Our public-safety customers still send people in suits to suspect vehicles, platforms and stairwells, because their small robots can't lift what they find there.
We want a heavy tracked bomb disposal robot with an arm, driven by radio from out of sight.

1. Volume: 60 a year.
2. It must drive through a doorway 850 mm clear.
3. Mass ready to run: 226.8 kg (500 lb) at most, the limit of the customers' van ramps.
4. It climbs building stairs of 35 degrees with steps of 180 mm, and does 10 km/h on level ground. Traction power 4,000 W, for sprints and short climbs.
5. The arm reaches at least 1.7 m from its shoulder and lifts 31.6 kg at full stretch.
6. The gripper works up to 2.7 m above the floor, for roof racks and lorry beds, and takes objects up to 140 mm wide.
7. It carries 670 N of kit on its back while driving.
8. If power fails or is cut, the arm and its load stay where they are.
9. Power comes from the BB-2590 packs that customers already stock (62 x 112 x 127 mm, 14.4 V, keyed six-pin socket). On-board supply 42 V, 4 hours a mission. Spent power is swapped in the field without tools.
10. Sealed to IP67. It is hosed down after use and works in sand.
11. The operator must see the road, the whole arm and the jaws. Customers' accessories clip to MIL-STD-1913 rail, 21.2 mm wide.
12. Made cost: 95,000 euros at most. Tooling for the whole robot: 60,000 euros at most.
13. The maker is a mid-sized builder of special vehicles with its own machining, sheet metal, welding, painting and electronics assembly. It buys from foundries, forges, gear cutters, plastics and rubber moulders, extruders, heat treaters and print bureaus.

**Design reasoning**

**What the stairs and the load ask**

A 35 degree stair with 180 mm steps has a nosing every 180 / sin 35 = 314 mm. A short track rocks from one nosing to the next; a long one bridges several.

The payload's pull is 31.6 x 9.81 = 310 N. It acts in the jaws, 68 mm behind the fingertips. Every arm joint, the deck's support and the robot's balance must bear it.

**A short hull that can grow**

A fixed track that always rests on three nosings needs 3 x 314 = 942 mm between axles, and with its wheels is 1.24 m long on every landing. I use main tracks with 590 mm between axles, and two tracked flippers on the drive axle, also 590 mm to their tip wheels. Laid forward they give nearly 1,180 mm; folded back, the tracks take 0.89 m, or 1.12 m with the rear guard.

The doorway sets the track width. Four tracks of 95 mm, the body between them and the flipper hubs come to 767 mm. With 120 mm tracks it would be 867 mm, too wide for the door.

**Getting the arm up, and its weight forward**

The shoulder sits 678 mm high when stowed. With 1,928 mm from shoulder to fingertips, the gripper reaches 2.6 m, which is too low. An arm 94 mm longer would cure that alone, and so would a lifting column. But on a 35 degree stair a centre of mass 400 mm high moves back by 400 x tan 35 = 280 mm, and neither of those brings it forward again.

So the deck rides on a linkage 430 mm long that swings through 180 degrees, with a tilt joint at its far end. Upright, it lifts the shoulder to 1,079 mm and the fingertips to 3.0 m. Swung 165 degrees forward, as far as the tilt joint can keep the deck level, it moves deck and arm by 850 mm. With about 80 kg of the robot on it, the whole centre of mass moves some 0.26 m.

**One kind of joint drive**

Linear actuators are cheap, but the shoulder turns 210 degrees and the elbow 270, more than a simple crank and actuator can give. I use hollow rotary cartridges: frameless motor, reducer with its own crossed roller bearing, spring-applied brake, absolute encoder and a board. There are eight; the flippers' has a plain planetary gearbox. Six share a 500 W motor of 0.64 Nm; both wrist drives have 150 W. Sleeve, rotor shaft, brake and encoder are common to all, which serves the cost aim.

| Joint | Asked | Given, rated |
|---|---|---|
| Shoulder | 310 N x 1.86 m = 577 Nm, and about 400 for the arm itself | 1,200 Nm (the motor gives 0.64 x 3,000 x 65% = 1,248) |
| Elbow | 310 x 1.175 = 364 Nm, and about 180 | 650 Nm |
| Wrist pitch | 310 x 0.41 = 127 Nm, and about 20 | 200 Nm |
| Linkage swing | about 1,800 Nm, estimated | 2,000 Nm (5,000:1) |
| Flippers, at rest | about 1,150 Nm, estimated | clutch 1,300 Nm, brake 1,360 Nm |

The arm's own weights are estimates. The flippers run at only 650 Nm, so they are set down before the load is swung out.

The arm tubes are 6061, 100 mm across with 4 mm walls. The shoulder's 1,000 Nm bends them to 36 MPa; even three times that at the screw holes is under half the yield.

At the linkage reducers' outputs, eight M8 screws hold 8 x 25 kN x 0.15 x 0.036 m = 1,080 Nm by friction. Four 10 mm dowels take the rest of the 3,000 Nm peak, 13.3 kN each. Holes in a bought reducer can't match reamed ones closely, so they are 0.3 mm over size and filled with retaining compound.

**Driving the tracks past the flipper shaft**

The flipper shaft fills the axle, so each track motor lies beside it and turns a hollow hub through a 3:1 gear pair. With the 16:1 gearbox that makes 48:1. Each track gets 150 Nm, and 220 at the peak. At the cord line's radius of 164 mm, both pull 1,830 N, or 2,680 N at the peak. At 200 rpm the speed is 12.4 km/h.

The hub turns in two taper roller bearings behind a double-lip seal. The flipper shaft is two like halves joined by a square-bored coupling.

**A grip meant to hold without power**

One worm between two bronze wheels drives both fingers. Its lead angle is 5.7 degrees, so it locks wherever friction exceeds 0.10. The fingers' 118 Nm over two 90 mm links gives 118 / (2 x 0.09) = 655 N between the jaws. With a friction of 0.5 on both rubber pads that holds 655 N, twice the payload. The jaws stay parallel and open to 160 mm.

**Sixty a year, without dies**

A die for the front body alone would use up the tooling budget. Nine hollow pieces are therefore sand-cast in A356, with 1.5 degrees of draft and 3 mm left where they are machined. Most flat pieces are laser-cut, and most round ones turned. Linkage arms, wrist body and gripper case are milled; the gripper's case and links are 7075. The wheels are turned and milled from cast nylon. Apart from the castings, only the tracks and jaw pads need moulds; each track is pressed round an endless aramid cord ply.

**Power, and a stop that reaches every brake**

Three packs in series give 43 V. Four such strings fill one sealed box that slides in between the tracks. Two hand knobs clamp it and its door, and its contacts mate blind.

The stop line runs through a pilot contact, the main switch and the stop button. Opening it drops the contactor, shuts every motor bridge and releases every brake spring.

Motors, reducers, bearings, amplifiers, cameras, radio and computer are bought.

**Wires through moving joints**

A track motor takes 57 A a phase at its rated torque, so its leads are 10 mm2. The trunk lies in a covered channel in the left linkage arm. From the deck, supply and CAN pass through the hollow joints from board to board, with slip rings at turret and wrist roll, which turn endlessly.

**Building and servicing it**

Cartridges are built and tested on the bench. The nose takes its drives first, then linkage, side plates, wheels and tracks, flippers, deck, arm, guard, and last the battery. Computer and hub board come out through a cover in the deck while the arm stays on.

**Check against the brief**

- Doorway: met, 767 mm over the flipper hubs against 850.
- Mass: missed. I estimate about 260 kg with mast, radio and guard, against 226.8 kg. Some 33 kg must come off before it may use a van ramp: side plates, flippers, deck tub and linkage arms have to be weighed and lightened first, and their strength worked out again. The model below has none of this lightening yet, and that holds up its release.
- Stairs: to be tested. At 260 kg the slope asks 1,460 N of the rated 1,830 N. With the deck load it asks 1,850 N, more than rated, and the amplifiers give their peak for 3 s only. With the 33 kg off it is 1,660 N; the tracks' friction comes on top and has to be worked out, and may ask for a lower gear.
- Speed: met, 12.4 km/h against 10.
- Traction power: not shown for a whole sprint or climb. Both motors' 4,000 W draw about 112 A, or 28 A a pack through plugs made for 20 A; the main fuse bears 80 A for long, which gives 80 x 42 x 85% = 2,860 W, if amplifiers and motors lose the 15% I assume. How long packs, plugs and fuses bear the full draw must be worked out.
- Reach: met, 1.93 m against 1.7.
- 31.6 kg at full stretch: the joints hold it by calculation. With the linkage fully forward as well it is missed: the centre of mass then lies about 20 mm beyond the flippers' tip wheels, so the computer bars that pose. With the arm out to the side it lies 977 Nm / (292 kg x 9.81) = 0.34 m from the middle, and the outer tracks bear only to 0.37 m, so that needs level ground. With the 33 kg off, it lies 977 / (258 x 9.81) = 0.39 m out and the robot tips over, so full stretch to the side with the full load is then missed. Forward, the flippers' clutch slips before the tip wheels are reached, at 1,300 / (292 x 9.81) = 0.45 m from the drive axle. From joint angles and its inertial unit, the computer stops arm and tracks short of both limits, by a margin to be proved on a tilting table; this costs reach to the side. That miss stays open: the customers must say whether full stretch over the front will do, or the tracks must stand wider.
- Working height and grip: met, 3.0 m and 160 mm against 2.7 m and 140 mm.
- 670 N on the back: met by calculation. It asks 670 x 0.525 m = 352 Nm of the swing. Deck and arm would add 80 x 9.81 x 0.705 = 553 Nm even if they lay wholly at the deck's rear edge: 905 of the rated 2,000 Nm. Kit would cover a stop button and a main switch on top of the deck, so both sit in its left side, 18 mm proud at most.
- Staying put: met by calculation for the joints; the shoulder's brake holds 0.8 x 3,000 = 2,400 Nm against 977. For the grip it is missed. The worm's locking is to be tested, and in grease its friction can fall below 0.10 and the load drop, so the grip motor needs a spring-applied brake too. With no friction at all, the fingers' peak of 295 Nm asks 295 / (26 x 100) = 0.11 Nm of it. The model doesn't have this brake yet, and that too holds up its release: the 18 mm behind the motor are taken by the wires from the slip ring, so room has to be found without moving the fingers forward.
- Packs, 42 V: met, twelve BB-2590, 3 x 14.4 = 43.2 V nominal.
- Four hours: to be tested. 12 x 14.4 V x 20 Ah = 3,456 Wh allows 864 W on average.
- Swap without tools: met for the whole box, which weighs about 25 kg. To charge the packs, 20 lid screws must come out, so a swap in the field takes a second, charged box. Whether the customers will keep one has to be asked.
- IP67, hosing down and sand: to be tested.
- Sight, and radio from out of sight: to be tested. There are two drive cameras and one each on mast, turret and wrist. The tip of an upright arm is 1,253 mm above the mast's and 877 mm ahead of it, which is 55 degrees up. A camera that only pans can lose it, so this one also tilts in its yoke, from 25 degrees down to 60 up.
- Accessory rails: met, with three, 21.2 mm wide.
- Cost and tooling: not costed; both sums are due before release. Common cartridges, sand castings and cut plate serve them.

The linkage reducers' teeth see an estimated 600 MPa at the peak, and the compound round their dowels is unproven. The reducer's maker has to give the stress its teeth may bear, and the first linkage drive gets a reversing test at peak torque.

design.py (build123d, millimetres) builds the pieces and their assembly, and ends with product, the parts list, where each made piece names the folder of its shop programs. Its other words: bodies: what moves as one, the first standing still; joins: how the copies of a body hold; joints: a tree, each at 0 in the pose drawn; loops: pins that close a linkage; couples: gears, screws, belts and cables; order: each copy with the way it comes from, and how far; show: about six seconds of the product at work; carries: the load of its use; yearly: how many are made in a year; spec: the ratings, loads, sizes and flows of such a product; drives: what moves each axis; tools: tool points with their payload; harnesses: wires and cables with their ends, holds and runs, cut to length; tolerances: datums, sizes and fits that matter, by piece. Part 1 of 5:

FILE: design.py
"""Heavy tracked bomb disposal robot: two tracks, two flippers, a deck on a swinging linkage, and a turret arm with a parallel gripper."""
import math
from collections import defaultdict, namedtuple
from contextlib import contextmanager
from functools import cache

from build123d import *

# +x is the robot's right, +y is forward; the origin lies on the floor under the drive axle.

LINK_ANGLE, TURRET_ANGLE, UPPER_ANGLE, FORE_ANGLE, WRIST_ANGLE, CAMERA_ANGLE = 176.1, -15, 120, -25, -13, 38

# Threads and draft
PITCH = {3: 0.5, 4: 0.7, 5: 0.8, 6: 1, 8: 1.25, 10: 1.5, 12: 1.75}
CLEAR = {3: 3.4, 4: 4.5, 5: 5.5, 6: 6.6, 8: 9, 10: 11, 12: 13.5}
HEAD = {3: 5.5, 4: 7, 5: 8.5, 6: 10, 8: 13, 10: 16, 12: 18}
DRAFT = 1.5
SLOPE = math.tan(math.radians(DRAFT))
STOCK = 3  # left on castings where they are machined
K5 = 0.01  # a shaft's oversize in its ball bearing
TIGHT, SLIDING = -0.02, 0.02  # reamed holes for a dowel
EASY = 0.03  # the same, sliding, for dowels that stand far apart
BEDDED = 0.3  # a dowel's room in a bought reducer; gap-filling retaining compound sets there round its waxed end, so that all dowels bear without play and still draw out
GASKET_T, GASKET_GAP = 1, 0.8  # under the service covers, free and fitted
SEAL_CORD, GLAND_H, GLAND_W = 2, 1.5, 2.7  # an O-ring, and the room that squeezes it by a quarter

# Tracks and wheels
DRIVE_R, IDLER_R, WHEELBASE = 177, 122, 590  # over the cleats
TRACK_W, CLEAT_H, CARCASS, TOOTH_H, GUIDE_W, GUIDE_H, GROOVE_W = 95, 8, 8, 6, 14, 16, 15.5
PATH_W, CORD_W, CORD_T, CORD_DEPTH = 36, 85, 1.5, 2.85  # the rollers' smooth path; the cords, on whose line track and wheel have one pitch
CLEATS, TRACK_TEETH, WHEEL_TEETH, DRIVE_SPOKES, IDLER_SPOKES = 40, 119, 60, 20, 16
TRACK_X, FLIPPER_X, WHEEL_W = 223, 330.5, 70
SPROCKET_R = DRIVE_R - CLEAT_H - CARCASS
RIM_R = IDLER_R - CLEAT_H - CARCASS - TOOTH_H
TAPER = math.degrees(math.asin((DRIVE_R - IDLER_R) / WHEELBASE))
FLIPPER_ANGLE = -TAPER  # the flippers lie flat on the floor
AXLE, IDLER = (0, DRIVE_R), (-WHEELBASE * math.cos(math.radians(TAPER)), IDLER_R)
BOGIE_D, BOGIE_W, BOGIE_PITCH, BOGIE_GAP = 44, 72.8, 48, 75
BOGIE_Z = CLEAT_H + CARCASS + TOOTH_H + BOGIE_D / 2
DOG_W, DOG_PCD, WHEEL_RECESS = FLIPPER_X - TRACK_X - WHEEL_W, 92, 27.5
DOG_SKEW = 60 + (180 + TAPER - FLIPPER_ANGLE) % (360 / WHEEL_TEETH)
HUB_X, HUB_D, SHAFT_D, SHAFT_ENDS, SQUARE, SQUARE_L = 122, 55, 35, (0, 374), 27, 26
JOURNAL_D, ROLLER_BORE = SHAFT_D - 0.01, SHAFT_D + 0.03  # h6, in needle rollers that close to F6
CONE_W, CUP_GAP, NEEDLE_X = 17, 4, 58  # the hub's taper roller bearings, and the flipper shaft's bearings in the nose
GEAR_KEY, PINION_KEY, DOG_KEY = (16.02, 31.8), (6.06, 12.8), (16.1, 31.8)  # DIN 6885, the first JS9 and the others D10: width, reach from the axis
HUB_KEY_L, HUB_KEY_FLOOR, CLIP_RECESS = 20, 21.5, (72, 2)
HUB_COLLAR_D, SEAL_LAND_D, SEAL_LAND_L = 62, 65, 12
SHAFT_SEAL_D, SHAFT_SEAL_SEAT, CUP_L = 45, 7.5, 20  # in the hub's outer end: the flipper shaft's lip seal, and the needle cup behind it
COUPLING_HALF, THRUST_T, THRUST_SHIM_T, THRUST_PLAY = SQUARE_L - 0.5, 2, 0.8, 0.2
TENSION_EDGE, TAIL_D, SLACKEN, TAKE_UP = 52, 44, 18, 6


def polar(r, angle, centre=(0, 0)):
    return centre[0] + r * math.cos(math.radians(angle)), centre[1] + r * math.sin(math.radians(angle))


def circle_of(pcd, count, start=0, centre=(0, 0)):
    return [polar(pcd / 2, start + 360 * k / count, centre) for k in range(count)]


def grid(xs, ys):
    return [(x, y) for x in xs for y in ys]


def both(points):
    """A half outline and its mirror image across the first axis."""
    return [*points, *((p[0], -p[1], *p[2:]) for p in reversed(points))]


def bogie_line(x):
    return (SPROCKET_R - TOOTH_H - BOGIE_D / 2 - x * math.sin(math.radians(TAPER))) / math.cos(math.radians(TAPER))


CENTRE = [(0, 0)]
MAIN_BOGIES = [(-132 - BOGIE_PITCH * k, BOGIE_Z) for k in range(8)]
FLIPPER_BOGIES = both([(x, bogie_line(x)) for x in range(165, 406, BOGIE_PITCH)])
FLIPPER_T, HANDLE_ENDS, HANDLE_R, CORE_WALL = 10, (243, 370), 38, 6
CORE_SCREWS = [*grid((255, 358), (-45, 45)), (HANDLE_ENDS[0] - 45, 0), (HANDLE_ENDS[1] + 45, 0)]
STAR_SCREWS = circle_of(92, 8)
IDLER_HUB_D, IDLER_HUB_HALF, IDLER_FLANGE_D, IDLER_FLANGE_T, IDLER_SCREWS = 54, 30, 74, 4, circle_of(63, 8)
FLIPPER_RIBS, FLIPPER_RIM_R, FLIPPER_RIM_T, FLIPPER_TAGS = (-24, 0, 24), 114, 6, [(258, -60), (330, 60)]

# Chassis, as (y, z) on its side
INNER_X, PLATE_T = 160, 10
OUTER_X = INNER_X + PLATE_T
NOSE_REAR, NOSE_FRONT, NOSE_FLOOR, NOSE_TOP, NOSE_PARTING, NOSE_WALL = -262, 145, 84, 230, 157, 6
CHEEK_X, TRUNNION_X, BULKHEAD_X, MODULE_D, MODULE_FLANGE, MODULE_PCD = 106, 120, 78, 100, 104, 116
SWING, LINK_L = (25, 302), 430
TILT = polar(LINK_L, LINK_ANGLE, SWING)
TRACK_MODULE, PINION_TEETH, GEAR_TEETH, GEAR_W, GEAR_X, TRACK_BEARING = 3, 18, 54, 24, 127, 188
DOG_START = 30 + (FLIPPER_ANGLE - TRACK_BEARING) % (360 / WHEEL_TEETH)  # from the key to the first pin, so that the pockets meet the teeth
FLIP_MODULE, FLIP_TEETH, FLIP_W, FLIP_X, FLIP_BEARING, FLIP_SEAT_D, FLIP_SQUARE = 4, 20, 30, 89, -16, 48, 36
FLIP_PRESSURE = 25  # stouter teeth than the usual 20 degrees give
TRACK_MOTOR = polar(TRACK_MODULE * (PINION_TEETH + GEAR_TEETH) / 2, TRACK_BEARING, AXLE)
FLIP_MOTOR = polar(FLIP_MODULE * FLIP_TEETH, FLIP_BEARING, AXLE)
NOSE_SCREWS = [(-251, 97), (-251, 218), (-107, 93), (77, 93), (134, 218), (-185, 220), (-82, 294)]
SCREW_BOSS_D, DOWEL_BOSS_D = 13, 17
TRUNNION_SCREWS = {side: [polar(52, a) for a in range(-30, 211, step)] for side, step in ((1, 20), (-1, 60))}
NOSE_DOWELS, ANCHOR_DOWELS = [(-210, 93), (110, 260)], [polar(52, a) for a in (230, 270, 310)]
MODULE_DOWELS = both([polar(MODULE_PCD / 2, a) for a in (65, 115)])
CARRIER_SCREWS = circle_of(108, 6)
HATCH, HATCH_Z = (-95, 95, -240, -165), 240
HATCH_SCREWS = grid((-101, 0, 101), (-246, -159))
POD = [(-482, 84), (-170, 84), (-170, 286), (-482, 228)]
POD_H, POD_SCREWS = 91, [(-471, 95), (-330, 95), (-181, 95), (-181, 273), (-330, 245), (-471, 219)]
POD_PANEL, POD_NOTCH, POD_NOTCH_DEPTH = (-452, -318, 130, 174), 16, 20
RESISTOR, RESISTOR_T, RESISTOR_SCREWS = (-256, 160), 6, grid((-47, 47), (-42, 42))
AMPLIFIER, CABLE_PORT = (-385, 160), (-212, 165)
AMPLIFIER_SCREWS = grid((-55, 55), (-45, 45))
RAIL_SCREWS, RAIL_BOLTS, RAIL_Z = grid((-150, -250, -350, -450), (74,)), grid((-156, -252, -348, -444), (43,)), 33
DOOR_Y, DOOR_T, DOOR_HALF, DOOR_TOP, DOOR_RAIL_SCREWS = -698, 20, INNER_X - 0.6, 256, (-135, 135)
DOOR_RAIL, DOOR_REBATE_Z = (16, 25), 226  # door and rail stand back from the battery box's flange
TENONS, TENON_T, TENON_H, DOOR_LIFT = (166, 230), 10, 18, 12  # the door hangs in hooked slots of the side plates
CROSS_BAR, BAR_SCREWS = (20, 25), [(DOOR_Y + DOOR_T / 2, 75), (-590, 283)]
KNOBS, KNOB_SINK, KNOB_L, HANDLE_HALF, HANDLE_Z = grid((-98, 98), (165,)), 4, 26, 45, 150
GUARD_X, GUARD_T = 211, 8
GUARD_POSTS, GUARD_BARS = [(-665, 298), (-560, 312), (25, 406)], [(-928, 445), (-918, 382)]
HUB_BOARD, HUB_HOLES = (150, 60), grid((-70, 0, 70), (-25, 25))
SWITCH_PAD = (13, 59, 8, 28)  # on the power board, under its four switch transistors and their vias

# Battery unit: twelve BB-2590 packs
PACK = (62, 112, 127)
BOX_Y, BOX_W, BOX_L, BOX_FLOOR, BOX_H, BOX_WALL, BOX_FLANGE = -470, 280, 404, 90, 164, 5, 14
PACK_COLUMNS, PACK_ROWS = (-96, -32, 32, 96), (-134, -20, 94)
RACK_Z, PACK_SOCKET, PACK_TAG, BUFFER_X, BUFFER_Z = 85, 32, 7, 110, 180
PACK_PINS, PACK_TAGS = circle_of(10, 6), [row + PACK_SOCKET + side * PACK_TAG for row in PACK_ROWS for side in (-1, 1)]
GUIDE_Z, GUIDE_SCREWS = 238, grid((-160, 0, 160), (0,))
BOX_END_FLANGE, GUIDE_GAP = 9, 14.4
LID_SCREWS = [*grid((-146, 146), range(-185, 186, 74)), *grid(range(-108, 109, 72), (-206, 206))]
LID_SEAL = (-138.5, 138.5, -200.5, 200.5, 12.5)
PACK_PAD, PACK_PAD_SQUEEZE = (40, 20), 0.3
CONTACTOR, FUSE, SOCKET_TAB = (-70, 171), (-50, 20), 28
POLES, PILOT_CONTACT, BAR_TAPS = grid((-25, 25), (200,)), (45, 170), [(64, PACK_TAGS[0] - 6), (-64, PACK_TAGS[-1] + 1)]
CONTACT_PAD, NOSE_PAD_Y, BOX_PAD_Y = (-45, 65, 150, 220), -262.5, -267.7  # the two milled faces that the contacts sit on, as (x, z)
CONTACT_FLANGE, CONTACT_SEAL = 2.5, (34, 26, 6)

# Linkage and deck
BARREL_HALF, LINK_T, LINK_W, CRANK, CRANK_FROM, CRANK_TO = 61, 26, 68, 45, 100, 300
SEALED_SEAT = 19  # a 6005 bearing under its lip seal
BARREL_DOWELS = circle_of(124, 8, 22.5)  # carry the deck's roll moment from link to barrel
CRANK_ANGLE = math.degrees(math.atan2(CRANK, CRANK_TO - CRANK_FROM))
CHANNEL_W, CHANNEL_DEPTH, COVER_T, COVER_W, COVER_FROM, COVER_TO = 20, 18, 2, 50, 28, 452
COVER_SCREWS = grid((72,), (-19, 19)), grid((330, 440), (-19, 19))
DECK_HALF, DECK_REAR, DECK_FRONT, DECK_Z, TUB_H, LID_T, TUB_FLOOR = 190, -680, -75, 400, 52, 5, 5
DECK_TOP = DECK_Z + TUB_H + LID_T
RIBS, RIB_W, RIB_H = (TILT[0] - 58, TILT[0] + 58), 36, 34  # lead the tilt torque into the tub's walls
HANGER_SCREWS = grid((-81, 74), RIBS)
BASE_SCREWS = grid((-176, 176), (-333, -96))
DECK_SCREWS = [*grid((-180, 180), (-668, -560, -450)), *grid((-90, 0, 90), (-672,))]
PORTS, PORT_SCREWS = grid((-90, 90), (-590, -450)), grid((-42, 42), (-27, 27))
REAR_PORT, FRONT_EYES, BASE_SOCKETS = (56, 28), grid((-140, -98, 98, 140), (27,)), grid((-20, 25), (38,))
BASE_EYE, REAR_PORT_SCREWS = (56, 50), grid((REAR_PORT[0] - 22, REAR_PORT[0] + 22), REAR_PORT[1:])
BASE_PAD, BASE_PAD_Y, BASE_BOSS = (-42, 76, 16, 68), -314, (26, 21)  # a milled face for sockets and eye, as (x, z), and the boss behind the eye
STOP_BUTTON, MAIN_SWITCH, SWITCH_X = (-505, 26), (-614, 26), 182  # in the deck's left side, as (y, z), where kit on top can't cover them
DECK_WINDOW, COMPUTER, DECK_HUB, BAY = (-150, 150, -295, -135), (70, -560), (20, -406), (-142, 142, -632, -368)
BAY_SCREWS = [*grid((-149, -50, 50, 149), (-639, -361)), *grid((-149, 149), (-546, -454))]

# Joint drives: z = 0 where the reducer's flange sits on its housing, +z toward the motor
FLANGE_T, OUTPUT_Z, REDUCER_L, PILOT_D, FLIP_REDUCER_L, DOWEL_SEAT, ROTOR_FLATS = 16, 19, 34, 30, 90, 11, 18
Size = namedtuple("Size", "flange body length pcd screw screws dowels output output_pcd output_screw output_screws output_dowels")
LARGE = Size(158, 132, REDUCER_L, 145, 6, 10, 2, 126, 110, 8, 12, range(45, 360, 90))
MEDIUM = Size(136, 112, REDUCER_L, 124, 6, 16, 0, 92, 72, 8, 12, range(0, 360, 90))
SMALL = Size(122, 100, REDUCER_L, 111, 5, 6, 0, 80, 62, 6, 6, ())
LINKAGE = MEDIUM._replace(length=56, dowels=4)
STATOR_D, SLEEVE_L, SLEEVE_SCREWS, BRAKE_SCREWS = 70, 38, circle_of(88, 4, 45), circle_of(39, 3, 60)
BOARD_D, BOARD_BORE, BOARD_FLAT, BOARD_T, STANDOFF_L = 96, 50, 39, 1.6, 6
BOARD_HOLES, LEAD_HOLE = [polar(34, a) for a in (28, 152, 270)], polar(30, -8)
BRIDGE, BRIDGE_ANGLE = (21, -28), 45
BARREL_L, CAP_H, CAP_SCREWS = 96, 30, 4

# Arm
TURRET_Y, DRUM_D, DRUM_CORE, DRUM_TOP, SHOULDER_Z = 32, 168, 104, 561, 678
UPPER_L, FORE_L, FORE_DROP, GRIPPER_L = 685, 765, 30, 470
HEAD_FACE, HEAD_DISC, HEAD_R, HEAD_END = 44, 152, 38, 40
HEAD_DROP = SHOULDER_Z - DRUM_TOP - OUTPUT_Z
HEAD_FOOT_SCREWS = [polar(LARGE.output_pcd / 2, a) for a in (180, 270, 300, 0, 60, 90)]
HEAD_DISC_SCREWS = [polar(LARGE.output_pcd / 2, a) for a in range(-30, 211, 30)]
TUBE_D, TUBE_WALL, COLLAR_D, COLLAR_L, LUG_R, LUG_HALF = 100, 4, 108, 48, 62, 13
SHOULDER_NECK, YOKE_NECK, ELBOW_NECK, WRIST_NECK = 126, 96, 140, 96
SHOULDER_EYE_R, SHOULDER_EYE_ANGLE = 78, -62
YOKE, YOKE_FLOOR = MEDIUM._replace(flange=118, body=96, pcd=107), 12
UPPER_X = -HEAD_FACE - OUTPUT_Z - BARREL_L / 2
ELBOW_X = UPPER_X - BARREL_L / 2
WRIST_W, WRIST_H, WRIST_HALF, WRIST_REAR, WRIST_BEVEL, HOOD_H = 130, 150, 95, 70, 18, 30
RAIL_SECTION = [(-7.8, 0), (7.8, 0), (7.8, 3), (10.6, 5.6), (10.6, 6.3), (7.8, 9.3), (-7.8, 9.3), (-10.6, 6.3), (-10.6, 5.6), (-7.8, 3)]
RAIL_HOLES, WRIST_RAIL_SCREWS = (25, 20), grid((30, 80), (-42, 42))
HOOD_SCREWS, HOOD_PORT, GRIP_CAMERA_Y = grid((-32, 32), (-48, -6)), (0, -40), 78
HOOD_POCKET, HOOD_SEAL = (-22, 22, -52, 76, 10), (-25, 25, -55, 79, 13)  # both lie wholly on the wrist body
GRIP_CAMERA_LEAD, GRIP_CAMERA_SCREWS = (0, -12), grid((0,), (14, 36))
CAN_Y, CAN_L, CAN_D, GRIP_FLANGE = WRIST_HALF + OUTPUT_Z, 84, 120, 8
CAN_SCREWS, CASE_MOUNT, GRIP_MOTOR_SCREWS = both([polar(54.5, a) for a in (58, 90, 122)]), grid((-36, 36), (-10, 10)), grid((-10, 10), (-31, 31))
WORM_MODULE, WORM_D, WORM_L, WORM_TEETH, WORM_WHEEL_W, WORM_PIN = 2.5, 25, 40, 26, 24, -29
WORM_SHANK_D, WORM_SLOT_W, WORM_FLOAT, WORM_WASHER_T = 18, 4.2, 0.7, 3  # the pin drives through a slot, so that the bearing alone takes the thrust
WORM_ANGLE = math.degrees(math.asin(WORM_MODULE / WORM_D))
WORM_LEAD = math.pi * WORM_MODULE / math.cos(math.radians(WORM_ANGLE))
WORM_WHEEL_R, WORM_RIM_W, WORM_RIM_D, WORM_BACKLASH = WORM_MODULE * WORM_TEETH / 2 / math.cos(math.radians(WORM_ANGLE)), 14.5, 73, 0.2
PIVOT, STAY, FINGER_L, FINGER_T, CASE_HALF, CASE_LID, CASE_L = (45.3, 53), (79, 28), 90, 10, 27, 8, 96
WORM_THROAT = PIVOT[0] - WORM_WHEEL_R - WORM_MODULE
WHEEL_SQUARE, LINK_SQUARE, FINGER_SEAL = 20, 13, 23.5
CASE_SCREWS, WORM_CAP_SCREWS = [*grid((-60, 60), (8,)), *grid((-80, 80), (78,))], grid((-21, 21), (-11, 11))
JAW_L = GRIPPER_L - CAN_Y - CAN_L - PIVOT[1] - FINGER_L
JAW_FACE, PAD_T = 23, 6

# Cameras, radio and mast
CAMERA_X, CAMERA_W, CAMERA_H, CAMERA_L, CAMERA_SEAM = 49, 135, 104, 120, 30
CAMERA_SCREWS, LENS, LAMP = grid((8, 127), (-44, 44)), (88, 0), (28, 0)
SERVO_SCREWS, HORN_SCREWS = circle_of(50, 3, 90), circle_of(24, 3, 90)
SERVO_GLAND_D, LENS_GLAND_D, LAMP_GLAND_D, MAST_SEAL_D = 43, 61, 27, 56.4
RADIO_BOX, RADIO_TOP, RADIO_LID = (10, 155, -815), 587, 20
RADIO_LID_SCREWS, MODEM_SCREWS = grid((18, 147), (408, 579)), grid((36, 128), (490,))
SHELF_SCREWS = grid((40, 125), (-780, -715)), grid((25, 90, 140), (-672,))
BOOSTER = (-148, 10, -835, -755, 449, 587)
BOOSTER_SCREWS, BOOSTER_PORTS, SINK_SCREWS = grid((-780,), (470, 550)), grid((-775, -745, -715), (435,)), grid((-141, 3), (456, 580))
BOOSTER_GLANDS = {"Supply gland": 5, "Signal gland": 3.5, "Aerial gland": 2.5}  # with the cable that each closes on
MAST, MAST_FOOT_L, MAST_D, MAST_L, MAST_SLEEVE_L, MAST_HEAD_L = (52, -755), 210, 35, 325, 110, 90
MAST_SCREWS, AERIALS = circle_of(44, 4, 45), [(104, -732), (124, -704)]
BRACKET_H, BRACKET_SCREWS = 92, grid((-11, 11), (32,))
MAST_PIVOT, MAST_LIFT = (-30, 45), 55  # the mast camera's tilt axis, as (y, z) on the camera, and the camera's height above its yoke's foot


# ---------------------------------------------------------------- sketches and features
CUT, KEEP = Mode.SUBTRACT, Mode.INTERSECT
SIDE, FRONT = Plane.YZ, Plane.XZ  # SIDE: (y, z), along +x; FRONT: (x, z), along -y


def discs(points, d):
    with BuildSketch(mode=Mode.PRIVATE) as sketch:
        with Locations(*points):
            Circle(d / 2)
    return sketch.sketch


def outline(points, r=0):
    """A polygon with corners of radius r; a third number gives a corner its own radius."""
    area = sum(a[0] * b[1] - a[1] * b[0] for a, b in zip(points, [*points[1:], points[0]]))
    with BuildSketch(mode=Mode.PRIVATE) as sketch:
        Polygon(*[p[:2] for p in points][::1 if area > 0 else -1], align=None)
        for x, y, *own in points:
            if radius := own[0] if own else r:
                fillet(sketch.vertices().sort_by_distance((x, y, 0))[0], radius)
    return sketch.sketch


def rect(x0, x1, y0, y1, r=0):
    return outline([(x0, y0), (x1, y0), (x1, y1), (x0, y1)], r)


def square(across):
    return rect(-across / 2, across / 2, -across / 2, across / 2)


def flatted(d, across):
    return discs(CENTRE, d) & rect(-d, d, -across / 2, across / 2)


def belt(circles):
    """What a taut band encloses round circles (x, y, r), listed anticlockwise."""
    pairs = list(zip(circles, [*circles[1:], circles[0]]))
    normals = [math.degrees(math.atan2(b[1] - a[1], b[0] - a[0]) - math.acos((a[2] - b[2]) / math.dist(a[:2], b[:2]))) for a, b in pairs]
    with BuildSketch(mode=Mode.PRIVATE) as sketch:
        with BuildLine():
            for (a, b), start, end in zip(pairs, normals, [*normals[1:], normals[0]]):
                Line(polar(a[2], start, a), polar(b[2], start, b))
                ThreePointArc(*(polar(b[2], start + (end - start) % 360 * k / 2, b) for k in range(3)))
        make_face()
    return sketch.sketch


def slot(a, b, width):
    return belt([(*a, width / 2), (*b, width / 2)])


def repeated(shape, places):
    with BuildSketch(mode=Mode.PRIVATE) as sketch:
        with Locations(*places):
            add(shape)
    return sketch.sketch


def around(shape, count):
    return repeated(shape, [Rot(0, 0, 360 * k / count) for k in range(count)])


def prism(sketch, z0, z1, mode=Mode.ADD, plane=Plane.XY, taper=0):
    faces = [face if face.normal_at().dot(plane.z_dir) * (z1 - z0) > 0 else -face for face in (plane.offset(z0) * sketch).faces()]
    extrude(faces, amount=abs(z1 - z0), taper=taper, mode=mode)


def turned(profile, mode=Mode.ADD, plane=Plane.XY, at=CENTRE):
    """Revolves corners (diameter, z) about the plane's normal; a third number chamfers that corner."""
    corners, points = [Vector(p[0] / 2, p[1]) for p in profile], []
    for k, (corner, p) in enumerate(zip(corners, profile)):
        points += [corner + (corners[j % len(corners)] - corner).normalized() * p[2] for j in (k - 1, k + 1)] if len(p) > 2 else [corner]
    solid = revolve(Plane.XZ * outline([(p.X, p.Y) for p in points]), Axis.Z, mode=Mode.PRIVATE)
    add([plane.location * Pos(*point) * solid for point in at], mode=mode)


def ring(d, bore, z0, z1, edge=0):
    turned([(dia, z, edge) if edge and dia else (dia, z) for dia, z in ((bore, z0), (d, z0), (d, z1), (bore, z1))])


def holes(points, d, z0, z1, plane=Plane.XY):
    prism(discs(points, d), z0, z1, CUT, plane)


def seat(points, d, mouth, floor, plane=Plane.XY, lead=0.5):
    """A bore with a lead-in chamfer at its mouth."""
    turned([(0, mouth), (d + 2 * lead, mouth), (d, mouth + math.copysign(lead, floor - mouth)), (d, floor), (0, floor)], CUT, plane, points)


def tapped(points, m, mouth, depth, plane=Plane.XY):
    """Blind threads, drilled three pitches deeper than they are tapped."""
    end, core = mouth + depth + math.copysign(3 * PITCH[m], depth), round(m - PITCH[m] + 0.01, 1)
    turned([(0, mouth), (m, mouth), (m, mouth + depth), (core, mouth + depth), (core, end), (0, end + math.copysign(0.3 * core, depth))], CUT, plane, points)


def dowel_holes(points, d, mouth, depth, plane=Plane.XY):
    """Blind reamed holes, with the drill's point."""
    turned([(0, mouth), (d, mouth), (d, mouth + depth), (0, mouth + depth + math.copysign(0.3 * d, depth))], CUT, plane, points)


def counterbored(points, m, mouth, floor, far, plane=Plane.XY):
    turned([(0, mouth), (HEAD[m] + 1, mouth), (HEAD[m] + 1, floor), (CLEAR[m], floor), (CLEAR[m], far), (0, far)], CUT, plane, points)


def keyway(width, reach):
    return rect(0, reach, -width / 2, width / 2)


def rims(part, z, d=None):
    """The edges that lie at height z, or only the circle of diameter d among them."""
    flat = part.edges().filter_by(lambda e: abs(e.bounding_box().min.Z - z) < 0.001 and abs(e.bounding_box().max.Z - z) < 0.001)
    return flat.filter_by(GeomType.CIRCLE).filter_by(lambda e: abs(2 * e.radius - d) < 0.001) if d else flat


def involute(module, teeth, backlash, pressure_angle=20):
    """A gear's section, with a tooth on +x."""
    pitch = module * teeth / 2
    base, root, tip = pitch * math.cos(math.radians(pressure_angle)), pitch - 1.25 * module, pitch + module
    unroll = lambda r: math.tan(math.acos(base / r)) - math.acos(base / r)
    half = lambda r: math.degrees(math.pi / 2 / teeth - backlash / 2 / pitch + unroll(pitch) - unroll(max(r, base)))
    fillet_r = 0.43 * module * (base > root)
    spread, start = math.degrees(fillet_r / root), max(base, root + fillet_r)
    radii = [start + (tip - start) * (k / 4) ** 1.5 for k in range(5)]
    with BuildSketch(mode=Mode.PRIVATE) as sketch:
        with BuildLine():
            for at in (360 * k / teeth for k in range(teeth)):
                for side in (-1, 1):
                    Spline(*(polar(r, at + side * half(r)) for r in radii))
                    if fillet_r:
                        foot = at + side * half(start)
                        if base > root + fillet_r:
                            Line(polar(root + fillet_r, foot), polar(base, foot))
                        ThreePointArc(polar(root + fillet_r, foot), polar(root + 0.3 * fillet_r, foot + 0.3 * side * spread), polar(root, foot + side * spread))
                ThreePointArc(polar(tip, at - half(tip)), polar(tip, at), polar(tip, at + half(tip)))
                ThreePointArc(polar(root, at + half(start) + spread), polar(root, at + 180 / teeth), polar(root, at + 360 / teeth - half(start) - spread))
        make_face()
    return sketch.sketch


def oval(x, y, z, half_y, half_z, fullness):
    """A section across x: an ellipse at fullness 2, nearly square at 6. Its flanks lean in from the parting by the draft."""
    halves = []
    for way in (1, -1):
        points = []
        for turn in (math.pi * k / 12 for k in range(13)):
            reach = (abs(math.cos(turn)) ** fullness + abs(math.sin(turn)) ** fullness) ** (-1 / fullness)
            rise = reach * math.sin(turn) * half_z
            points.append(Vector(x, y + (half_y - SLOPE * rise) * reach * math.cos(turn), z + way * rise))
        ends = [Vector(0, -SLOPE, way * s) * (half_z * math.pi / 12) for s in (1, -1)]
        halves.append(Edge.make_spline(points, ends, parameters=list(range(13)), scale=False))
    return Face(Wire(halves))


def flowing(first, last, steps=8):
    """Sections that ease from one oval (x, y, z, half_y, half_z, fullness) into another."""
    ease = lambda t: t * t * (3 - 2 * t)
    return [oval(first[0] + (last[0] - first[0]) * k / steps, *(a + (b - a) * ease(k / steps) for a, b in zip(first[1:], last[1:]))) for k in range(steps + 1)]


def plain_ring(d, bore, z0, z1, edge=0):
    with BuildPart() as part:
        ring(d, bore, z0, z1, edge)
    return part.part


def gasket(face, screws, m=4):
    with BuildPart() as part:
        prism(face, 0, GASKET_T)
        holes(screws, CLEAR[m], 0, GASKET_T)
    return part.part


def strip_gasket(screws):
    """A narrow frame from screw to screw, with an eye round each."""
    xs, ys = zip(*screws)
    frame = lambda out: rect(min(xs) - out, max(xs) + out, min(ys) - out, max(ys) + out)
    return gasket(frame(1.5) - frame(-1.5) + discs(screws, 9.5), screws)


def seal_groove(x0, x1, y0, y1, r):
    edge = lambda out: rect(x0 - out, x1 + out, y0 - out, y1 + out, r + out)
    return edge(GLAND_W / 2) - edge(-GLAND_W / 2)


def cord_seal(line):
    """An endless round cord as it lies in its groove; z = 0 on the joint's face."""
    path = (Plane.XY.offset(-GLAND_H / 2) * rect(*line)).wire()
    with BuildPart() as part:
        sweep(Plane(path @ 0, z_dir=path % 0) * discs(CENTRE, SEAL_CORD), path)
    return part.part


def mirrored(piece, plane):
    with BuildPart() as part:
        mirror(piece, about=plane)
    return part.part


# ---------------------------------------------------------------- standard parts
@cache
def make_screw(m, length):
    with BuildPart() as part:
        turned([(0, -length), (m, -length, 0.4), (m, 0), (HEAD[m], 0), (HEAD[m], m, m / 10), (0, m)])
        prism(outline(circle_of(0.92 * m, 6)), 0.45 * m, m, CUT)
    return part.part


@cache
def make_button_screw(m, length):
    head, high = (1.9 if m < 6 else 1.75) * m, 0.55 * m
    with BuildPart() as part:
        turned([(0, -length), (m, -length, 0.4), (m, 0), (head, 0), (head, 0.15 * high), (0.85 * head, 0.55 * high), (0.48 * head, high), (0, high)])
        prism(outline(circle_of(0.7 * m, 6)), 0.3 * high, high, CUT)
    return part.part


@cache
def make_countersunk_screw(m, length):
    with BuildPart() as part:
        turned([(0, -length), (m, -length, 0.4), (m, -0.62 * m), (2.24 * m, 0), (0, 0)])
        prism(outline(circle_of(0.75 * m, 6)), -0.4 * m, 0, CUT)
    return part.part


def make_hexagon_screw(m, length):
    with BuildPart() as part:
        turned([(0, -length), (m, -length, 0.4), (m, 0), (0, 0)])
        prism(outline(circle_of(1.85 * m, 6)), 0, 0.7 * m)
    return part.part


def make_eye_bolt(m, thread, collar, outside):
    """DIN 580: the eye's bore is the collar's diameter."""
    with BuildPart() as part:
        turned([(0, -thread), (m, -thread, 0.5), (m, 0), (collar, 0), (collar, m - 2, 2), (0, m - 2)])
        with Locations(Pos(0, 0, outside / 2) * Rot(90, 0, 0)):
            Torus((outside + collar) / 4, (outside - collar) / 4 - 0.2)
    return part.part


def make_dowel(d, length):
    return plain_ring(d, 0, 0, length, 0.6)


def shoulder_screw(d, length, m, thread, head, high):
    with BuildPart() as part:
        turned([(0, -length - thread), (m, -length - thread, 0.5), (m, -length), (d - 0.03, -length), (d - 0.03, 0), (head, 0), (head, high, 0.6), (0, high)])
        prism(outline(circle_of(0.58 * d, 6)), high / 2, high, CUT)
    return part.part


def make_bogie_pin():
    return shoulder_screw(10, 80, 8, 10, 16, 7)


def make_finger_pin():
    return shoulder_screw(8, 20, 6, 11, 13, 5.5)


def make_hub_key():
    with BuildPart() as part:
        prism(rect(0, 10, -8, 8), 0, HUB_KEY_L)
    return part.part


def make_o_ring(bore, cord=SEAL_CORD):
    with BuildPart() as part:
        Torus((bore + cord) / 2, cord / 2)
    return part.part


def make_circlip(groove, thickness):
    eyes = both([polar(groove / 2 + 3.5, 11)])
    with BuildPart() as part:
        prism(discs([(-1, 0)], groove + 8) + discs(eyes, 8), 0, thickness)
        prism(discs(CENTRE, groove) + rect(0, 40, -2, 2) + discs(eyes, 2.5), 0, thickness, CUT)
    return part.part


def make_taper_cup():
    # z = 0 on the shoulder that the cup bears on
    with BuildPart() as part:
        turned([(73, 0), (80, 0, 0.3), (80, 14, 0.3), (77, 14)])
    return part.part


def make_taper_cone():
    with BuildPart() as part:
        turned([(HUB_D, 0.7), (73.1, 0.7), (76.9, 14), (68, 14), (68, CONE_W), (HUB_D, CONE_W)])
    return part.part


def make_standoff():
    with BuildPart() as part:
        prism(outline(circle_of(6.3, 6)), 0, STANDOFF_L)
        ring(3, 0, -5, 0)
        holes(CENTRE, 3, 0.8, STANDOFF_L)
    return part.part


# ---------------------------------------------------------------- running gear
def track_line(inset):
    return belt([(0, 0, DRIVE_R - inset), (WHEELBASE, 0, IDLER_R - inset)])


def along_track(count):
    """Places on the carcass's inner face, evenly spaced along the cords, their x pointing outward; the first lies behind the drive wheel."""
    large, normal = SPROCKET_R + CORD_DEPTH, 90 - TAPER
    small = large - DRIVE_R + IDLER_R
    wrap, run, tip = large * math.radians(180 - normal), -IDLER[0], small * math.radians(normal)
    places = []
    for k in range(count):
        side, s = (1 if 2 * k <= count else -1), 2 * (wrap + run + tip) * min(k, count - k) / count
        if s <= wrap:
            angle = 180 - math.degrees(s / large)
            x, y = polar(large, angle)
        elif s <= wrap + run:
            angle = normal
            x, y = polar(s - wrap, -TAPER, polar(large, normal))
        else:
            angle = normal - math.degrees((s - wrap - run) / small)
            x, y = polar(small, angle, (WHEELBASE, 0))
        places.append(Pos(x, side * y) * Rot(0, 0, side * angle) * Pos(-CORD_DEPTH, 0))
    return places


def make_track_cords():
    inset = CLEAT_H + CARCASS - CORD_DEPTH
    with BuildPart() as part:
        prism(track_line(inset - CORD_T / 2) - track_line(inset + CORD_T / 2), -CORD_W / 2, CORD_W / 2)
    return part.part


def make_track():
    with BuildPart() as cleat:
        prism(outline(both([(CARCASS - 1, 5.5), (CARCASS + CLEAT_H, 3.5)])), -TRACK_W / 2, TRACK_W / 2)
        prism(outline(both([(CARCASS - 1, TRACK_W / 2 - 1), (CARCASS + CLEAT_H, TRACK_W / 2 - 6)])), -6, 6, KEEP, FRONT)
    with BuildPart() as part:
        prism(track_line(CLEAT_H) - track_line(CLEAT_H + CARCASS), -TRACK_W / 2, TRACK_W / 2)
        prism(repeated(outline(both([(1, 4.3), (0.3 - TOOTH_H, 2.1)])), along_track(TRACK_TEETH)), -TRACK_W / 2, TRACK_W / 2)
        prism(track_line(CLEAT_H + 2) - track_line(CLEAT_H + CARCASS + GUIDE_H), -GUIDE_W / 2, GUIDE_W / 2)
        prism(track_line(CLEAT_H + 2) - track_line(CLEAT_H + CARCASS + TOOTH_H), -PATH_W / 2, PATH_W / 2)
        add([place * cleat.part for place in along_track(CLEATS)])
        add(make_track_cords(), mode=CUT)
        for side in (-1, 1):  # left by the mould's noses, which carry the cords
            prism(repeated(rect(-1, CORD_DEPTH, -1, 1), along_track(2 * TRACK_TEETH)[1::14]), side * (PATH_W / 2 + 4), side * TRACK_W / 2, CUT)
    return part.part


def spoke_window(inner, outer, count, sweep, spoke, corner=4.2):
    """The opening between two curved spokes."""
    line = lambda turn: [polar(inner, turn), polar((inner + outer) / 2, turn + 0.2 * sweep), polar(outer, turn + sweep)]
    first, second = line(0), line(360 / count)
    with BuildSketch(mode=Mode.PRIVATE) as sketch:
        with BuildLine():
            ThreePointArc(*first)
            ThreePointArc(first[2], polar(outer, sweep + 180 / count), second[2])
            ThreePointArc(*second)
            Line(second[0], first[0])
        make_face()
        offset(amount=-spoke / 2 - corner, kind=Kind.INTERSECTION)
        offset(amount=corner)
    return sketch.sketch


def drive_wheel_blank():
    half, groove, path = WHEEL_W / 2, GROOVE_W / 2, PATH_W / 2 + 2
    rim, step, root = 2 * SPROCKET_R, 2 * (SPROCKET_R - TOOTH_H - 1), 2 * (SPROCKET_R - GUIDE_H - 2)
    tread = both([(rim, -half), (rim, -path), (step, -path), (step, -groove), (root, -groove)])
    with BuildPart() as part:
        turned([(HUB_D + 0.1, -half, 1), *tread, (106, half), (106, half - 13), (72, half - 13), (72, half - WHEEL_RECESS), (HUB_D + 0.1, half - WHEEL_RECESS)])
    return part.part


def make_drive_wheel():
    with BuildPart() as part:
        add(drive_wheel_blank())
        prism(around(spoke_window(58, SPROCKET_R - 12, DRIVE_SPOKES, 24, 5), DRIVE_SPOKES), -WHEEL_W / 2, WHEEL_W / 2, CUT)
        prism(around(slot((SPROCKET_R - 2, 0), (SPROCKET_R + 5, 0), 9.6), WHEEL_TEETH), -WHEEL_W / 2, WHEEL_W / 2, CUT)
        holes(circle_of(DOG_PCD, 3), 12.1, -WHEEL_W / 2, WHEEL_W / 2)
    return part.part


def idler_wheel_blank():
    half, groove, root = WHEEL_W / 2, GROOVE_W / 2, 2 * (RIM_R + TOOTH_H - GUIDE_H - 2)
    recess, floor = IDLER_FLANGE_D + 1, IDLER_FLANGE_T - IDLER_HUB_HALF
    tread = both([(recess, IDLER_HUB_HALF), (2 * RIM_R - 12, half), (2 * RIM_R, half, 1.5), (2 * RIM_R, groove), (root, groove)])
    with BuildPart() as part:
        turned([(IDLER_HUB_D - 0.09, IDLER_HUB_HALF), *tread, (recess, floor), (IDLER_HUB_D - 0.09, floor, 1)])
    return part.part


def make_idler_wheel():
    with BuildPart() as part:
        add(idler_wheel_blank())
        prism(around(spoke_window(34, RIM_R - 5, IDLER_SPOKES, 30, 4), IDLER_SPOKES), -WHEEL_W / 2, WHEEL_W / 2, CUT)
        tapped(IDLER_SCREWS, 4, IDLER_FLANGE_T - IDLER_HUB_HALF, 14)
    return part.part


def idler_hub_blank():
    end, flange = IDLER_HUB_HALF, IDLER_FLANGE_T - IDLER_HUB_HALF
    with BuildPart() as part:
        turned([*both([(46.97, end, 0.5), (46.97, end - 12), (43, end - 12)]), (IDLER_FLANGE_D, -end), (IDLER_FLANGE_D, flange), (IDLER_HUB_D, flange), (IDLER_HUB_D, end, 1)])
    return part.part


def make_idler_hub():
    # Keeps its fit on the bearings when the nylon warms and swells; the flange's screws centre and drive the wheel
    with BuildPart() as part:
        add(idler_hub_blank())
        turned([(0, 0), (8.96, 0), (CLEAR[4], 2.23), (CLEAR[4], IDLER_FLANGE_T), (0, IDLER_FLANGE_T)], CUT, Plane.XY.offset(-IDLER_HUB_HALF), IDLER_SCREWS)
    return part.part


def stub_axle(gap, plate):
    """z = 0 in the middle of the wheel. The tail slides in the plate's slot, drawn by the tension screw"""
    face = -WHEEL_W / 2 - gap
    collar = [(62, face + 6), (40, face + 9), (40, -32, 0.5)] if gap > 9 else [(62, -32, 0.5)]
    with BuildPart() as part:
        turned([(0, face - plate + 0.5), (TAIL_D, face - plate + 0.5, 0.5), (TAIL_D, face), (62, face), *collar, (30, -32), (30, -30), (25 + K5, -30), (25 + K5, 29.5, 0.8), (0, 29.5)])
        tapped(CENTRE, 10, 29.5, -20)
        tapped(CENTRE, 10, face - plate + 0.5, 20)
        holes([(0, face - plate / 2)], 5, 0, TAIL_D / 2, SIDE)
    return part.part


def make_idler_axle():
    return stub_axle(TRACK_X - WHEEL_W / 2 - OUTER_X, PLATE_T)


def make_tip_axle():
    return stub_axle((BOGIE_GAP - WHEEL_W) / 2, FLIPPER_T)


def make_bearing_spacer():
    return plain_ring(30, 25.2, -18, 18, 0.3)


def make_hub_cap():
    with BuildPart() as part:
        turned([(11, 0), (30, 0), (30, 1), (54, 1), (54, 5, 2), (11, 5)])
    return part.part

def make_axle_clamp():
    with BuildPart() as part:
        turned([(11, 0), (62, 0, 0.5), (62, 9, 2), (22.4, 9), (11, 3.3)])  # countersunk, to pass the main track as the flipper turns
    return part.part


def make_bogie():
    # A sealed ball bearing sits in each end
    half, groove = BOGIE_W / 2, GROOVE_W / 2
    with BuildPart() as part:
        turned(both([(12, half - 9.5), (19, half - 6), (21.94, half - 6), (21.94, half, 0.5), (BOGIE_D, half, 1.5), (BOGIE_D, groove), (BOGIE_D - 22, groove)]))
    return part.part


def make_bogie_bearing():
    # Its inner ring stands 1 proud on each side, and keeps the roller off the cheeks; both rings are drawn as one
    with BuildPart() as part:
        turned([(10, -1), (14, -1), (14, 0), (22, 0), (22, 6), (14, 6), (14, 7), (10, 7)])
    return part.part


def make_bogie_rail():
    """x along the track from the middle of the row of bogies, y up from the floor, z outward from the side plate."""
    middle, inner = MAIN_BOGIES[0][0] - 3.5 * BOGIE_PITCH, TRACK_X - BOGIE_GAP / 2 - OUTER_X
    pins = [(y - middle, z) for y, z in MAIN_BOGIES]
    with BuildPart() as part:
        prism(outline([(-184, RAIL_Z), (184, RAIL_Z), (184, 54), (162, 80), (-162, 80), (-184, 54)], 6), 0, inner + 80)
        prism(rect(20, 68, inner, inner + BOGIE_GAP), -190, 190, CUT, SIDE)
        holes(pins + [(y - middle, z) for y, z in RAIL_BOLTS], 8, 0, inner)
        holes(pins, 10.1, inner + BOGIE_GAP, inner + 80)
        tapped([(y - middle, z) for y, z in RAIL_SCREWS], 6, 0, 17)
    return part.part


def make_drive_hub():
    """Hollow, so that the flipper shaft passes through; z = 0 at its inner end"""
    gear, wheel, clip = GEAR_X + CLIP_RECESS[1] - HUB_X, TRACK_X - WHEEL_W / 2 + WHEEL_RECESS - HUB_X, FLIPPER_X + WHEEL_W / 2 - WHEEL_RECESS - HUB_X
    cup, collar = 41.98, OUTER_X + CUP_GAP + CONE_W - HUB_X  # N6 seat of an HK3520 needle cup
    dog, seal = (TRACK_X + FLIPPER_X - HUB_KEY_L) / 2 - HUB_X, clip + 7 - SHAFT_SEAL_SEAT
    with BuildPart() as part:
        turned([(37, 0), (HUB_D, 0, 0.5), (HUB_D, gear - 2.15), (52, gear - 2.15), (52, gear), (HUB_D + K5, gear), (HUB_D + K5, collar), (HUB_COLLAR_D, collar, 0.5),
                (HUB_COLLAR_D, wheel, 0.5), (HUB_D, wheel), (HUB_D, clip), (52, clip), (52, clip + 2.15), (HUB_D, clip + 2.15), (HUB_D, clip + 7, 1),
                (SHAFT_SEAL_D, clip + 7, 0.5), (SHAFT_SEAL_D, seal), (cup, seal, 0.5), (cup, seal - CUP_L), (37, seal - CUP_L)])
        for start, end in ((-1.5, gear + HUB_KEY_L), (dog, dog + HUB_KEY_L)):  # P9 seats of two DIN 6885 B keys each for gear and dog
            for side in (-1, 1):
                prism(rect(-7.98, 7.98, start - 3.5, end + 3.5, 3.2), side * HUB_KEY_FLOOR, side * HUB_D, CUT, SIDE)
    return part.part


def make_seal_sleeve():
    # The hard, rustless land of the hub's lip seal
    return plain_ring(SEAL_LAND_D, HUB_COLLAR_D - 0.06, 0, SEAL_LAND_L, 0.5)


def make_hub_carrier():
    # z = 0 on the side plate; two taper roller bearings stand back to back on the shoulder, behind a lip seal
    end = CUP_GAP + CONE_W + 8
    with BuildPart() as part:
        turned([(79.98, -14, 0.5), (91.89, -14, 1), (91.89, 0), (124, 0), (124, 8, 1), (92, 8), (92, end, 1), (79.98, end, 0.5), (79.98, CUP_GAP), (74, CUP_GAP), (74, 0), (79.98, 0)])
        holes(CARRIER_SCREWS, CLEAR[6], 0, 8)
    return part.part


def make_wheel_dog():
    # Keyed to the hub; three pins on each face drive the two wheels
    with BuildPart() as part:
        ring(116, HUB_D + 0.1, -DOG_W / 2, DOG_W / 2, 1)
        prism(around(keyway(*DOG_KEY), 2), -DOG_W / 2, DOG_W / 2, CUT)
        holes([*circle_of(DOG_PCD, 3, DOG_START), *circle_of(DOG_PCD, 3, DOG_START + DOG_SKEW)], 11.97, -DOG_W / 2, DOG_W / 2)
        holes(circle_of(DOG_PCD - 2, 6, DOG_START + DOG_SKEW / 2), 19, -DOG_W / 2, DOG_W / 2)
    return part.part


def spur_gear(module, teeth, width, bore, keyways, boss=0):
    with BuildPart() as part:
        prism(involute(module, teeth, 0.06 * module), 0, width)
        if boss:
            ring(bore + 5, 0, width, width + boss)
        holes(CENTRE, bore, 0, width + boss)
        chamfer([*rims(part, 0, bore), *rims(part, width + boss, bore)], 0.5)
        prism(keyways, 0, width + boss, CUT)
    return part.part


def make_track_gear():
    with BuildPart() as part:
        add(spur_gear(TRACK_MODULE, GEAR_TEETH, GEAR_W, HUB_D + TIGHT, around(keyway(*GEAR_KEY), 2), 1.5))
        holes(CENTRE, CLIP_RECESS[0], 0, CLIP_RECESS[1])
        prism(discs(CENTRE, 142) - discs(CENTRE, 76), 9, GEAR_W, CUT)
        holes(circle_of(108, 8, 22.5), 30, 0, GEAR_W)
    return part.part


def make_track_pinion():
    return spur_gear(TRACK_MODULE, PINION_TEETH, GEAR_W, 20, keyway(*PINION_KEY))


def make_flipper_gear():
    with BuildPart() as part:
        prism(involute(FLIP_MODULE, FLIP_TEETH, 0.06 * FLIP_MODULE, FLIP_PRESSURE), 0, FLIP_W)
        prism(rect(-FLIP_SQUARE / 2, FLIP_SQUARE / 2, -FLIP_SQUARE / 2, FLIP_SQUARE / 2, 2), 0, FLIP_W, CUT)
    return part.part


def gear_square(z0, z1):
    prism(discs(CENTRE, 60) - square(FLIP_SQUARE - 0.04), z0, z1, CUT)


def flipper_shaft_blank(d=JOURNAL_D):
    with BuildPart() as part:
        ring(d, 0, *SHAFT_ENDS)
        ring(FLIP_SEAT_D, 0, FLIP_X - 5, FLIP_X + FLIP_W)
    return part.part


def make_flipper_shaft():
    # One half a flipper, each in two needle bearings. The gear passes the hardened journal freely, and slides on its square up to a shoulder
    with BuildPart() as part:
        add(flipper_shaft_blank())
        gear_square(FLIP_X, FLIP_X + FLIP_W)
        for end, inward in zip(SHAFT_ENDS, (1, -1)):
            prism(discs(CENTRE, 40) - square(SQUARE - 0.04), end, end + inward * SQUARE_L, CUT)
        tapped(CENTRE, 10, SHAFT_ENDS[1], -20)
    return part.part


def make_shaft_coupling():
    with BuildPart() as part:
        ring(52, 0, -COUPLING_HALF, COUPLING_HALF, 1)  # joins the two halves, which butt in the middle of the nose
        prism(square(SQUARE), -COUPLING_HALF, COUPLING_HALF, CUT)
    return part.part


def make_thrust_washer():
    return plain_ring(54, 35.5, 0, THRUST_T)


def make_star_hub():
    # z = 0 on the flipper plate
    points = [p for k in range(8) for p in ((*polar(88, 45 * k), 9), (*polar(33, 45 * k + 22.5), 5.5))]
    with BuildPart() as part:
        prism(outline(points), 0, 5.5)
        turned([(0, -30), (49.96, -30, 0.5), (49.96, 0), (0, 0)])
        holes(CENTRE, 40, -3.5, 5.5)
        prism(square(SQUARE), -30, 0, CUT)
        turned([(0, 0), (CLEAR[6], 0), (CLEAR[6], 2.08), (13.44, 5.5), (0, 5.5)], CUT, at=STAR_SCREWS)
    return part.part


def make_shaft_washer():
    return plain_ring(38, 11, 0, 3)


def handle_slot(wall=0):
    return slot((HANDLE_ENDS[0], 0), (HANDLE_ENDS[1], 0), 2 * (HANDLE_R + wall))


def flipper_edge():
    return [(140, bogie_line(140) + 14, 10), (425, bogie_line(425) + 14, 10)]


def make_flipper_plate():
    with BuildPart() as part:
        prism(outline(both([(-128, 50, 90), (-55, 128, 90), (120, 116, 10), *flipper_edge(), (445, 88, 10), (482, 84, 10)])), 0, FLIPPER_T)
        prism(handle_slot(), 0, FLIPPER_T, CUT)
        prism(discs(CENTRE, 2 * DRIVE_R) - belt([(0, 0, FLIPPER_RIM_R), (330, 0, 200)]), FLIPPER_RIM_T, FLIPPER_T, CUT)
        fillet(rims(part, FLIPPER_T), 3)
        for angle in FLIPPER_RIBS:
            prism(Rot(0, 0, angle) * belt([(58 if angle else 69, 0, 5), (127, 0, 1.5)]), FLIPPER_T, FLIPPER_T + 3)
        prism(repeated(rect(-18, 18, -7, 7, 3.5), FLIPPER_TAGS), FLIPPER_T - 1, FLIPPER_T, CUT)
        prism(repeated(slot((108, 0), (148, 0), 8), grid((0,), (-104, 104))), FLIPPER_T - 2, FLIPPER_T, CUT)
        holes(CENTRE, 50, 0, FLIPPER_T)
        holes(STAR_SCREWS, 6, 0, FLIPPER_T)
        holes(FLIPPER_BOGIES, 10.1, 0, FLIPPER_T)
        holes(FLIPPER_BOGIES, 17, 5, FLIPPER_T)
        holes(CORE_SCREWS, 6, 0, FLIPPER_T)
    return part.part


def make_flipper_core():
    with BuildPart() as part:
        with BuildSketch():
            add(handle_slot(CORE_WALL) + discs(CORE_SCREWS, 16))
            offset(amount=9.5)
            offset(amount=-9.5)
            add(handle_slot(), mode=CUT)
        extrude(amount=BOGIE_GAP)
        holes(CORE_SCREWS, CLEAR[6], 0, BOGIE_GAP)
    return part.part


def make_flipper_arm():
    # The inner plate, which carries the tip wheel
    with BuildPart() as part:
        prism(outline(both([*flipper_edge(), (490, 52, 30), (WHEELBASE + TENSION_EDGE, 40, 25)])), 0, FLIPPER_T)
        prism(handle_slot(), 0, FLIPPER_T, CUT)
        holes(CENTRE, 2 * SPROCKET_R + 6, 0, FLIPPER_T)
        prism(slot((WHEELBASE - SLACKEN, 0), (WHEELBASE + TAKE_UP, 0), TAIL_D + 0.3), 0, FLIPPER_T, CUT)
        holes(FLIPPER_BOGIES, 8, 0, FLIPPER_T)
        holes(CORE_SCREWS, CLEAR[6], 0, FLIPPER_T)
        holes([(0, FLIPPER_T / 2)], CLEAR[5], WHEELBASE, WHEELBASE + TENSION_EDGE, SIDE)
    return part.part


# ---------------------------------------------------------------- chassis
def cheek(wall):
    return belt([(-150, 192, 40 - wall), (108, 200, 35 - wall), (*SWING, 74 - wall)])


def nose_outside():
    """With a seat for the core beyond each end."""
    lean, end = (NOSE_TOP - NOSE_PARTING) * SLOPE, INNER_X + STOCK + 25
    with BuildPart() as part:
        for side in (-1, 1):
            prism(cheek(0), side * CHEEK_X, side * (end + 8), plane=SIDE)
        prism(outline([(-CHEEK_X, 150), (CHEEK_X, 150), (CHEEK_X + 4.5, 380), (-CHEEK_X - 4.5, 380)]), -300, 300, CUT, FRONT)
        prism(outline([(NOSE_REAR + lean, NOSE_FLOOR), (NOSE_FRONT - lean, NOSE_FLOOR, 18), (NOSE_FRONT, NOSE_PARTING, 0), (NOSE_FRONT - lean, NOSE_TOP), (NOSE_REAR + lean, NOSE_TOP, 6),
                       (NOSE_REAR, NOSE_PARTING, 0)], 12), -end - 8, end + 8, plane=SIDE)
        prism(rect(HATCH[0] - 13, HATCH[1] + 13, HATCH[2] - 13, HATCH[3] + 13, 8), NOSE_TOP, HATCH_Z + STOCK, taper=DRAFT)
        for z in CONTACT_PAD[2:]:
            prism(rect(CONTACT_PAD[0] - 2, CONTACT_PAD[1] + 2, NOSE_PAD_Y - STOCK, NOSE_REAR + 6), NOSE_PARTING, z, taper=DRAFT)
        prism(outline([(-end - 1, 70), (end + 1, 70), (end + 3, NOSE_PARTING), (end - 1, 385), (1 - end, 385), (-end - 3, NOSE_PARTING)]), -300, 300, KEEP, FRONT)
    return part.part


def nose_room():
    """The cavities for motors, gears and the power board"""
    with BuildPart() as part:
        prism(rect(NOSE_REAR + 8, NOSE_FRONT - 8, NOSE_FLOOR + NOSE_WALL, NOSE_TOP - NOSE_WALL, 12), -INNER_X - 10, INNER_X + 10, plane=SIDE)
        prism(rect(*HATCH, 12), NOSE_TOP - 10, HATCH_Z + STOCK)
        for side in (-1, 1):
            prism(cheek(NOSE_WALL), side * (CHEEK_X + 10), side * (INNER_X + 10), plane=SIDE)
            prism(discs([SWING], 140), side * CHEEK_X, side * (TRUNNION_X + STOCK), CUT, SIDE)
            bulkhead = rect(-164, NOSE_FRONT, NOSE_FLOOR, NOSE_TOP) - discs([TRACK_MOTOR, FLIP_MOTOR], MODULE_D - 2 * STOCK) - discs([AXLE], 39)
            prism(bulkhead, side * (BULKHEAD_X - 10), side * (BULKHEAD_X + STOCK), CUT, SIDE)
            prism(discs([AXLE], 58) - discs([AXLE], 39), side * (NEEDLE_X - 3), side * BULKHEAD_X, CUT, SIDE)
            prism(discs(NOSE_SCREWS, SCREW_BOSS_D) + discs(NOSE_DOWELS, DOWEL_BOSS_D), side * (INNER_X - 24), side * (INNER_X + 10), CUT, SIDE)
    return part.part


def make_chassis_nose():
    flange = MODULE_FLANGE / 2 + 1
    with BuildPart() as part:
        add(nose_outside())
        add(nose_room(), mode=CUT)
        prism(rect(-INNER_X, INNER_X, -300, 300), 0, 400, KEEP)
        prism(rect(HATCH[0] - 15, HATCH[1] + 15, HATCH[2] - 25, HATCH[3] + 25, 10), HATCH_Z, HATCH_Z + 30, CUT)
        prism(rect(-INNER_X, INNER_X, NOSE_PAD_Y - 2 * STOCK, NOSE_PAD_Y), NOSE_FLOOR, NOSE_TOP, CUT)
        for side in (-1, 1):
            for motor in (TRACK_MOTOR, FLIP_MOTOR):
                holes([motor], MODULE_D + 0.1, side * (BULKHEAD_X - 11), side * (BULKHEAD_X + 4), SIDE)
                if side > 0 or motor == TRACK_MOTOR:
                    prism(Pos(*motor) * rect(-flange, flange, -flange, flange, 10), side * BULKHEAD_X, side * (BULKHEAD_X + 4), CUT, SIDE)
                    holes(circle_of(MODULE_PCD, 4, 45, motor), 8, side * (BULKHEAD_X - 11), side * BULKHEAD_X, SIDE)
            holes([AXLE], 54, side * BULKHEAD_X, side * (BULKHEAD_X + 4), SIDE)
            holes([AXLE], 44.98, side * NEEDLE_X, side * BULKHEAD_X, SIDE)
            dowel_holes(NOSE_DOWELS, 8 + TIGHT, side * INNER_X, -side * 12, SIDE)
            holes([SWING], 127, side * TRUNNION_X, side * (TRUNNION_X + 4), SIDE)
            holes([SWING], 88, side * CHEEK_X, side * TRUNNION_X, SIDE)
            holes([(SWING[0] + y, SWING[1] + z) for y, z in TRUNNION_SCREWS[side]], 8, side * CHEEK_X, side * TRUNNION_X, SIDE)
            tapped(NOSE_SCREWS, 6, side * INNER_X, -side * 15, SIDE)
        prism(Pos(*FLIP_MOTOR) * repeated(slot((0, -6), (0, 6), 20), [(y, z - math.copysign(6, z)) for y, z in MODULE_DOWELS]), BULKHEAD_X, BULKHEAD_X + 4, CUT, SIDE)
        prism(Pos(*FLIP_MOTOR) * discs(MODULE_DOWELS, 8 + TIGHT), BULKHEAD_X - 11, BULKHEAD_X, CUT, SIDE)
        prism(Pos(*SWING) * discs(ANCHOR_DOWELS, 8 + TIGHT), CHEEK_X, TRUNNION_X, CUT, SIDE)
        holes([PILOT_CONTACT], 12, -NOSE_REAR - 9, -NOSE_REAR + 1, FRONT)
        tapped(HATCH_SCREWS, 4, HATCH_Z, -9)
        holes([(x, y + (HATCH[2] + HATCH[3]) / 2) for x, y in HUB_HOLES], 3, NOSE_FLOOR, NOSE_FLOOR + NOSE_WALL)
        holes(POLES, 20, -NOSE_REAR - 9, -NOSE_REAR + 1, FRONT)
    return part.part


def make_hatch():
    with BuildPart() as part:
        prism(rect(HATCH[0] - 11, HATCH[1] + 11, HATCH[2] - 12, HATCH[3] + 12, 6), 0, LID_T)
        holes(HATCH_SCREWS, CLEAR[4], 0, LID_T)
    return part.part


def make_hatch_gasket():
    return strip_gasket(HATCH_SCREWS)
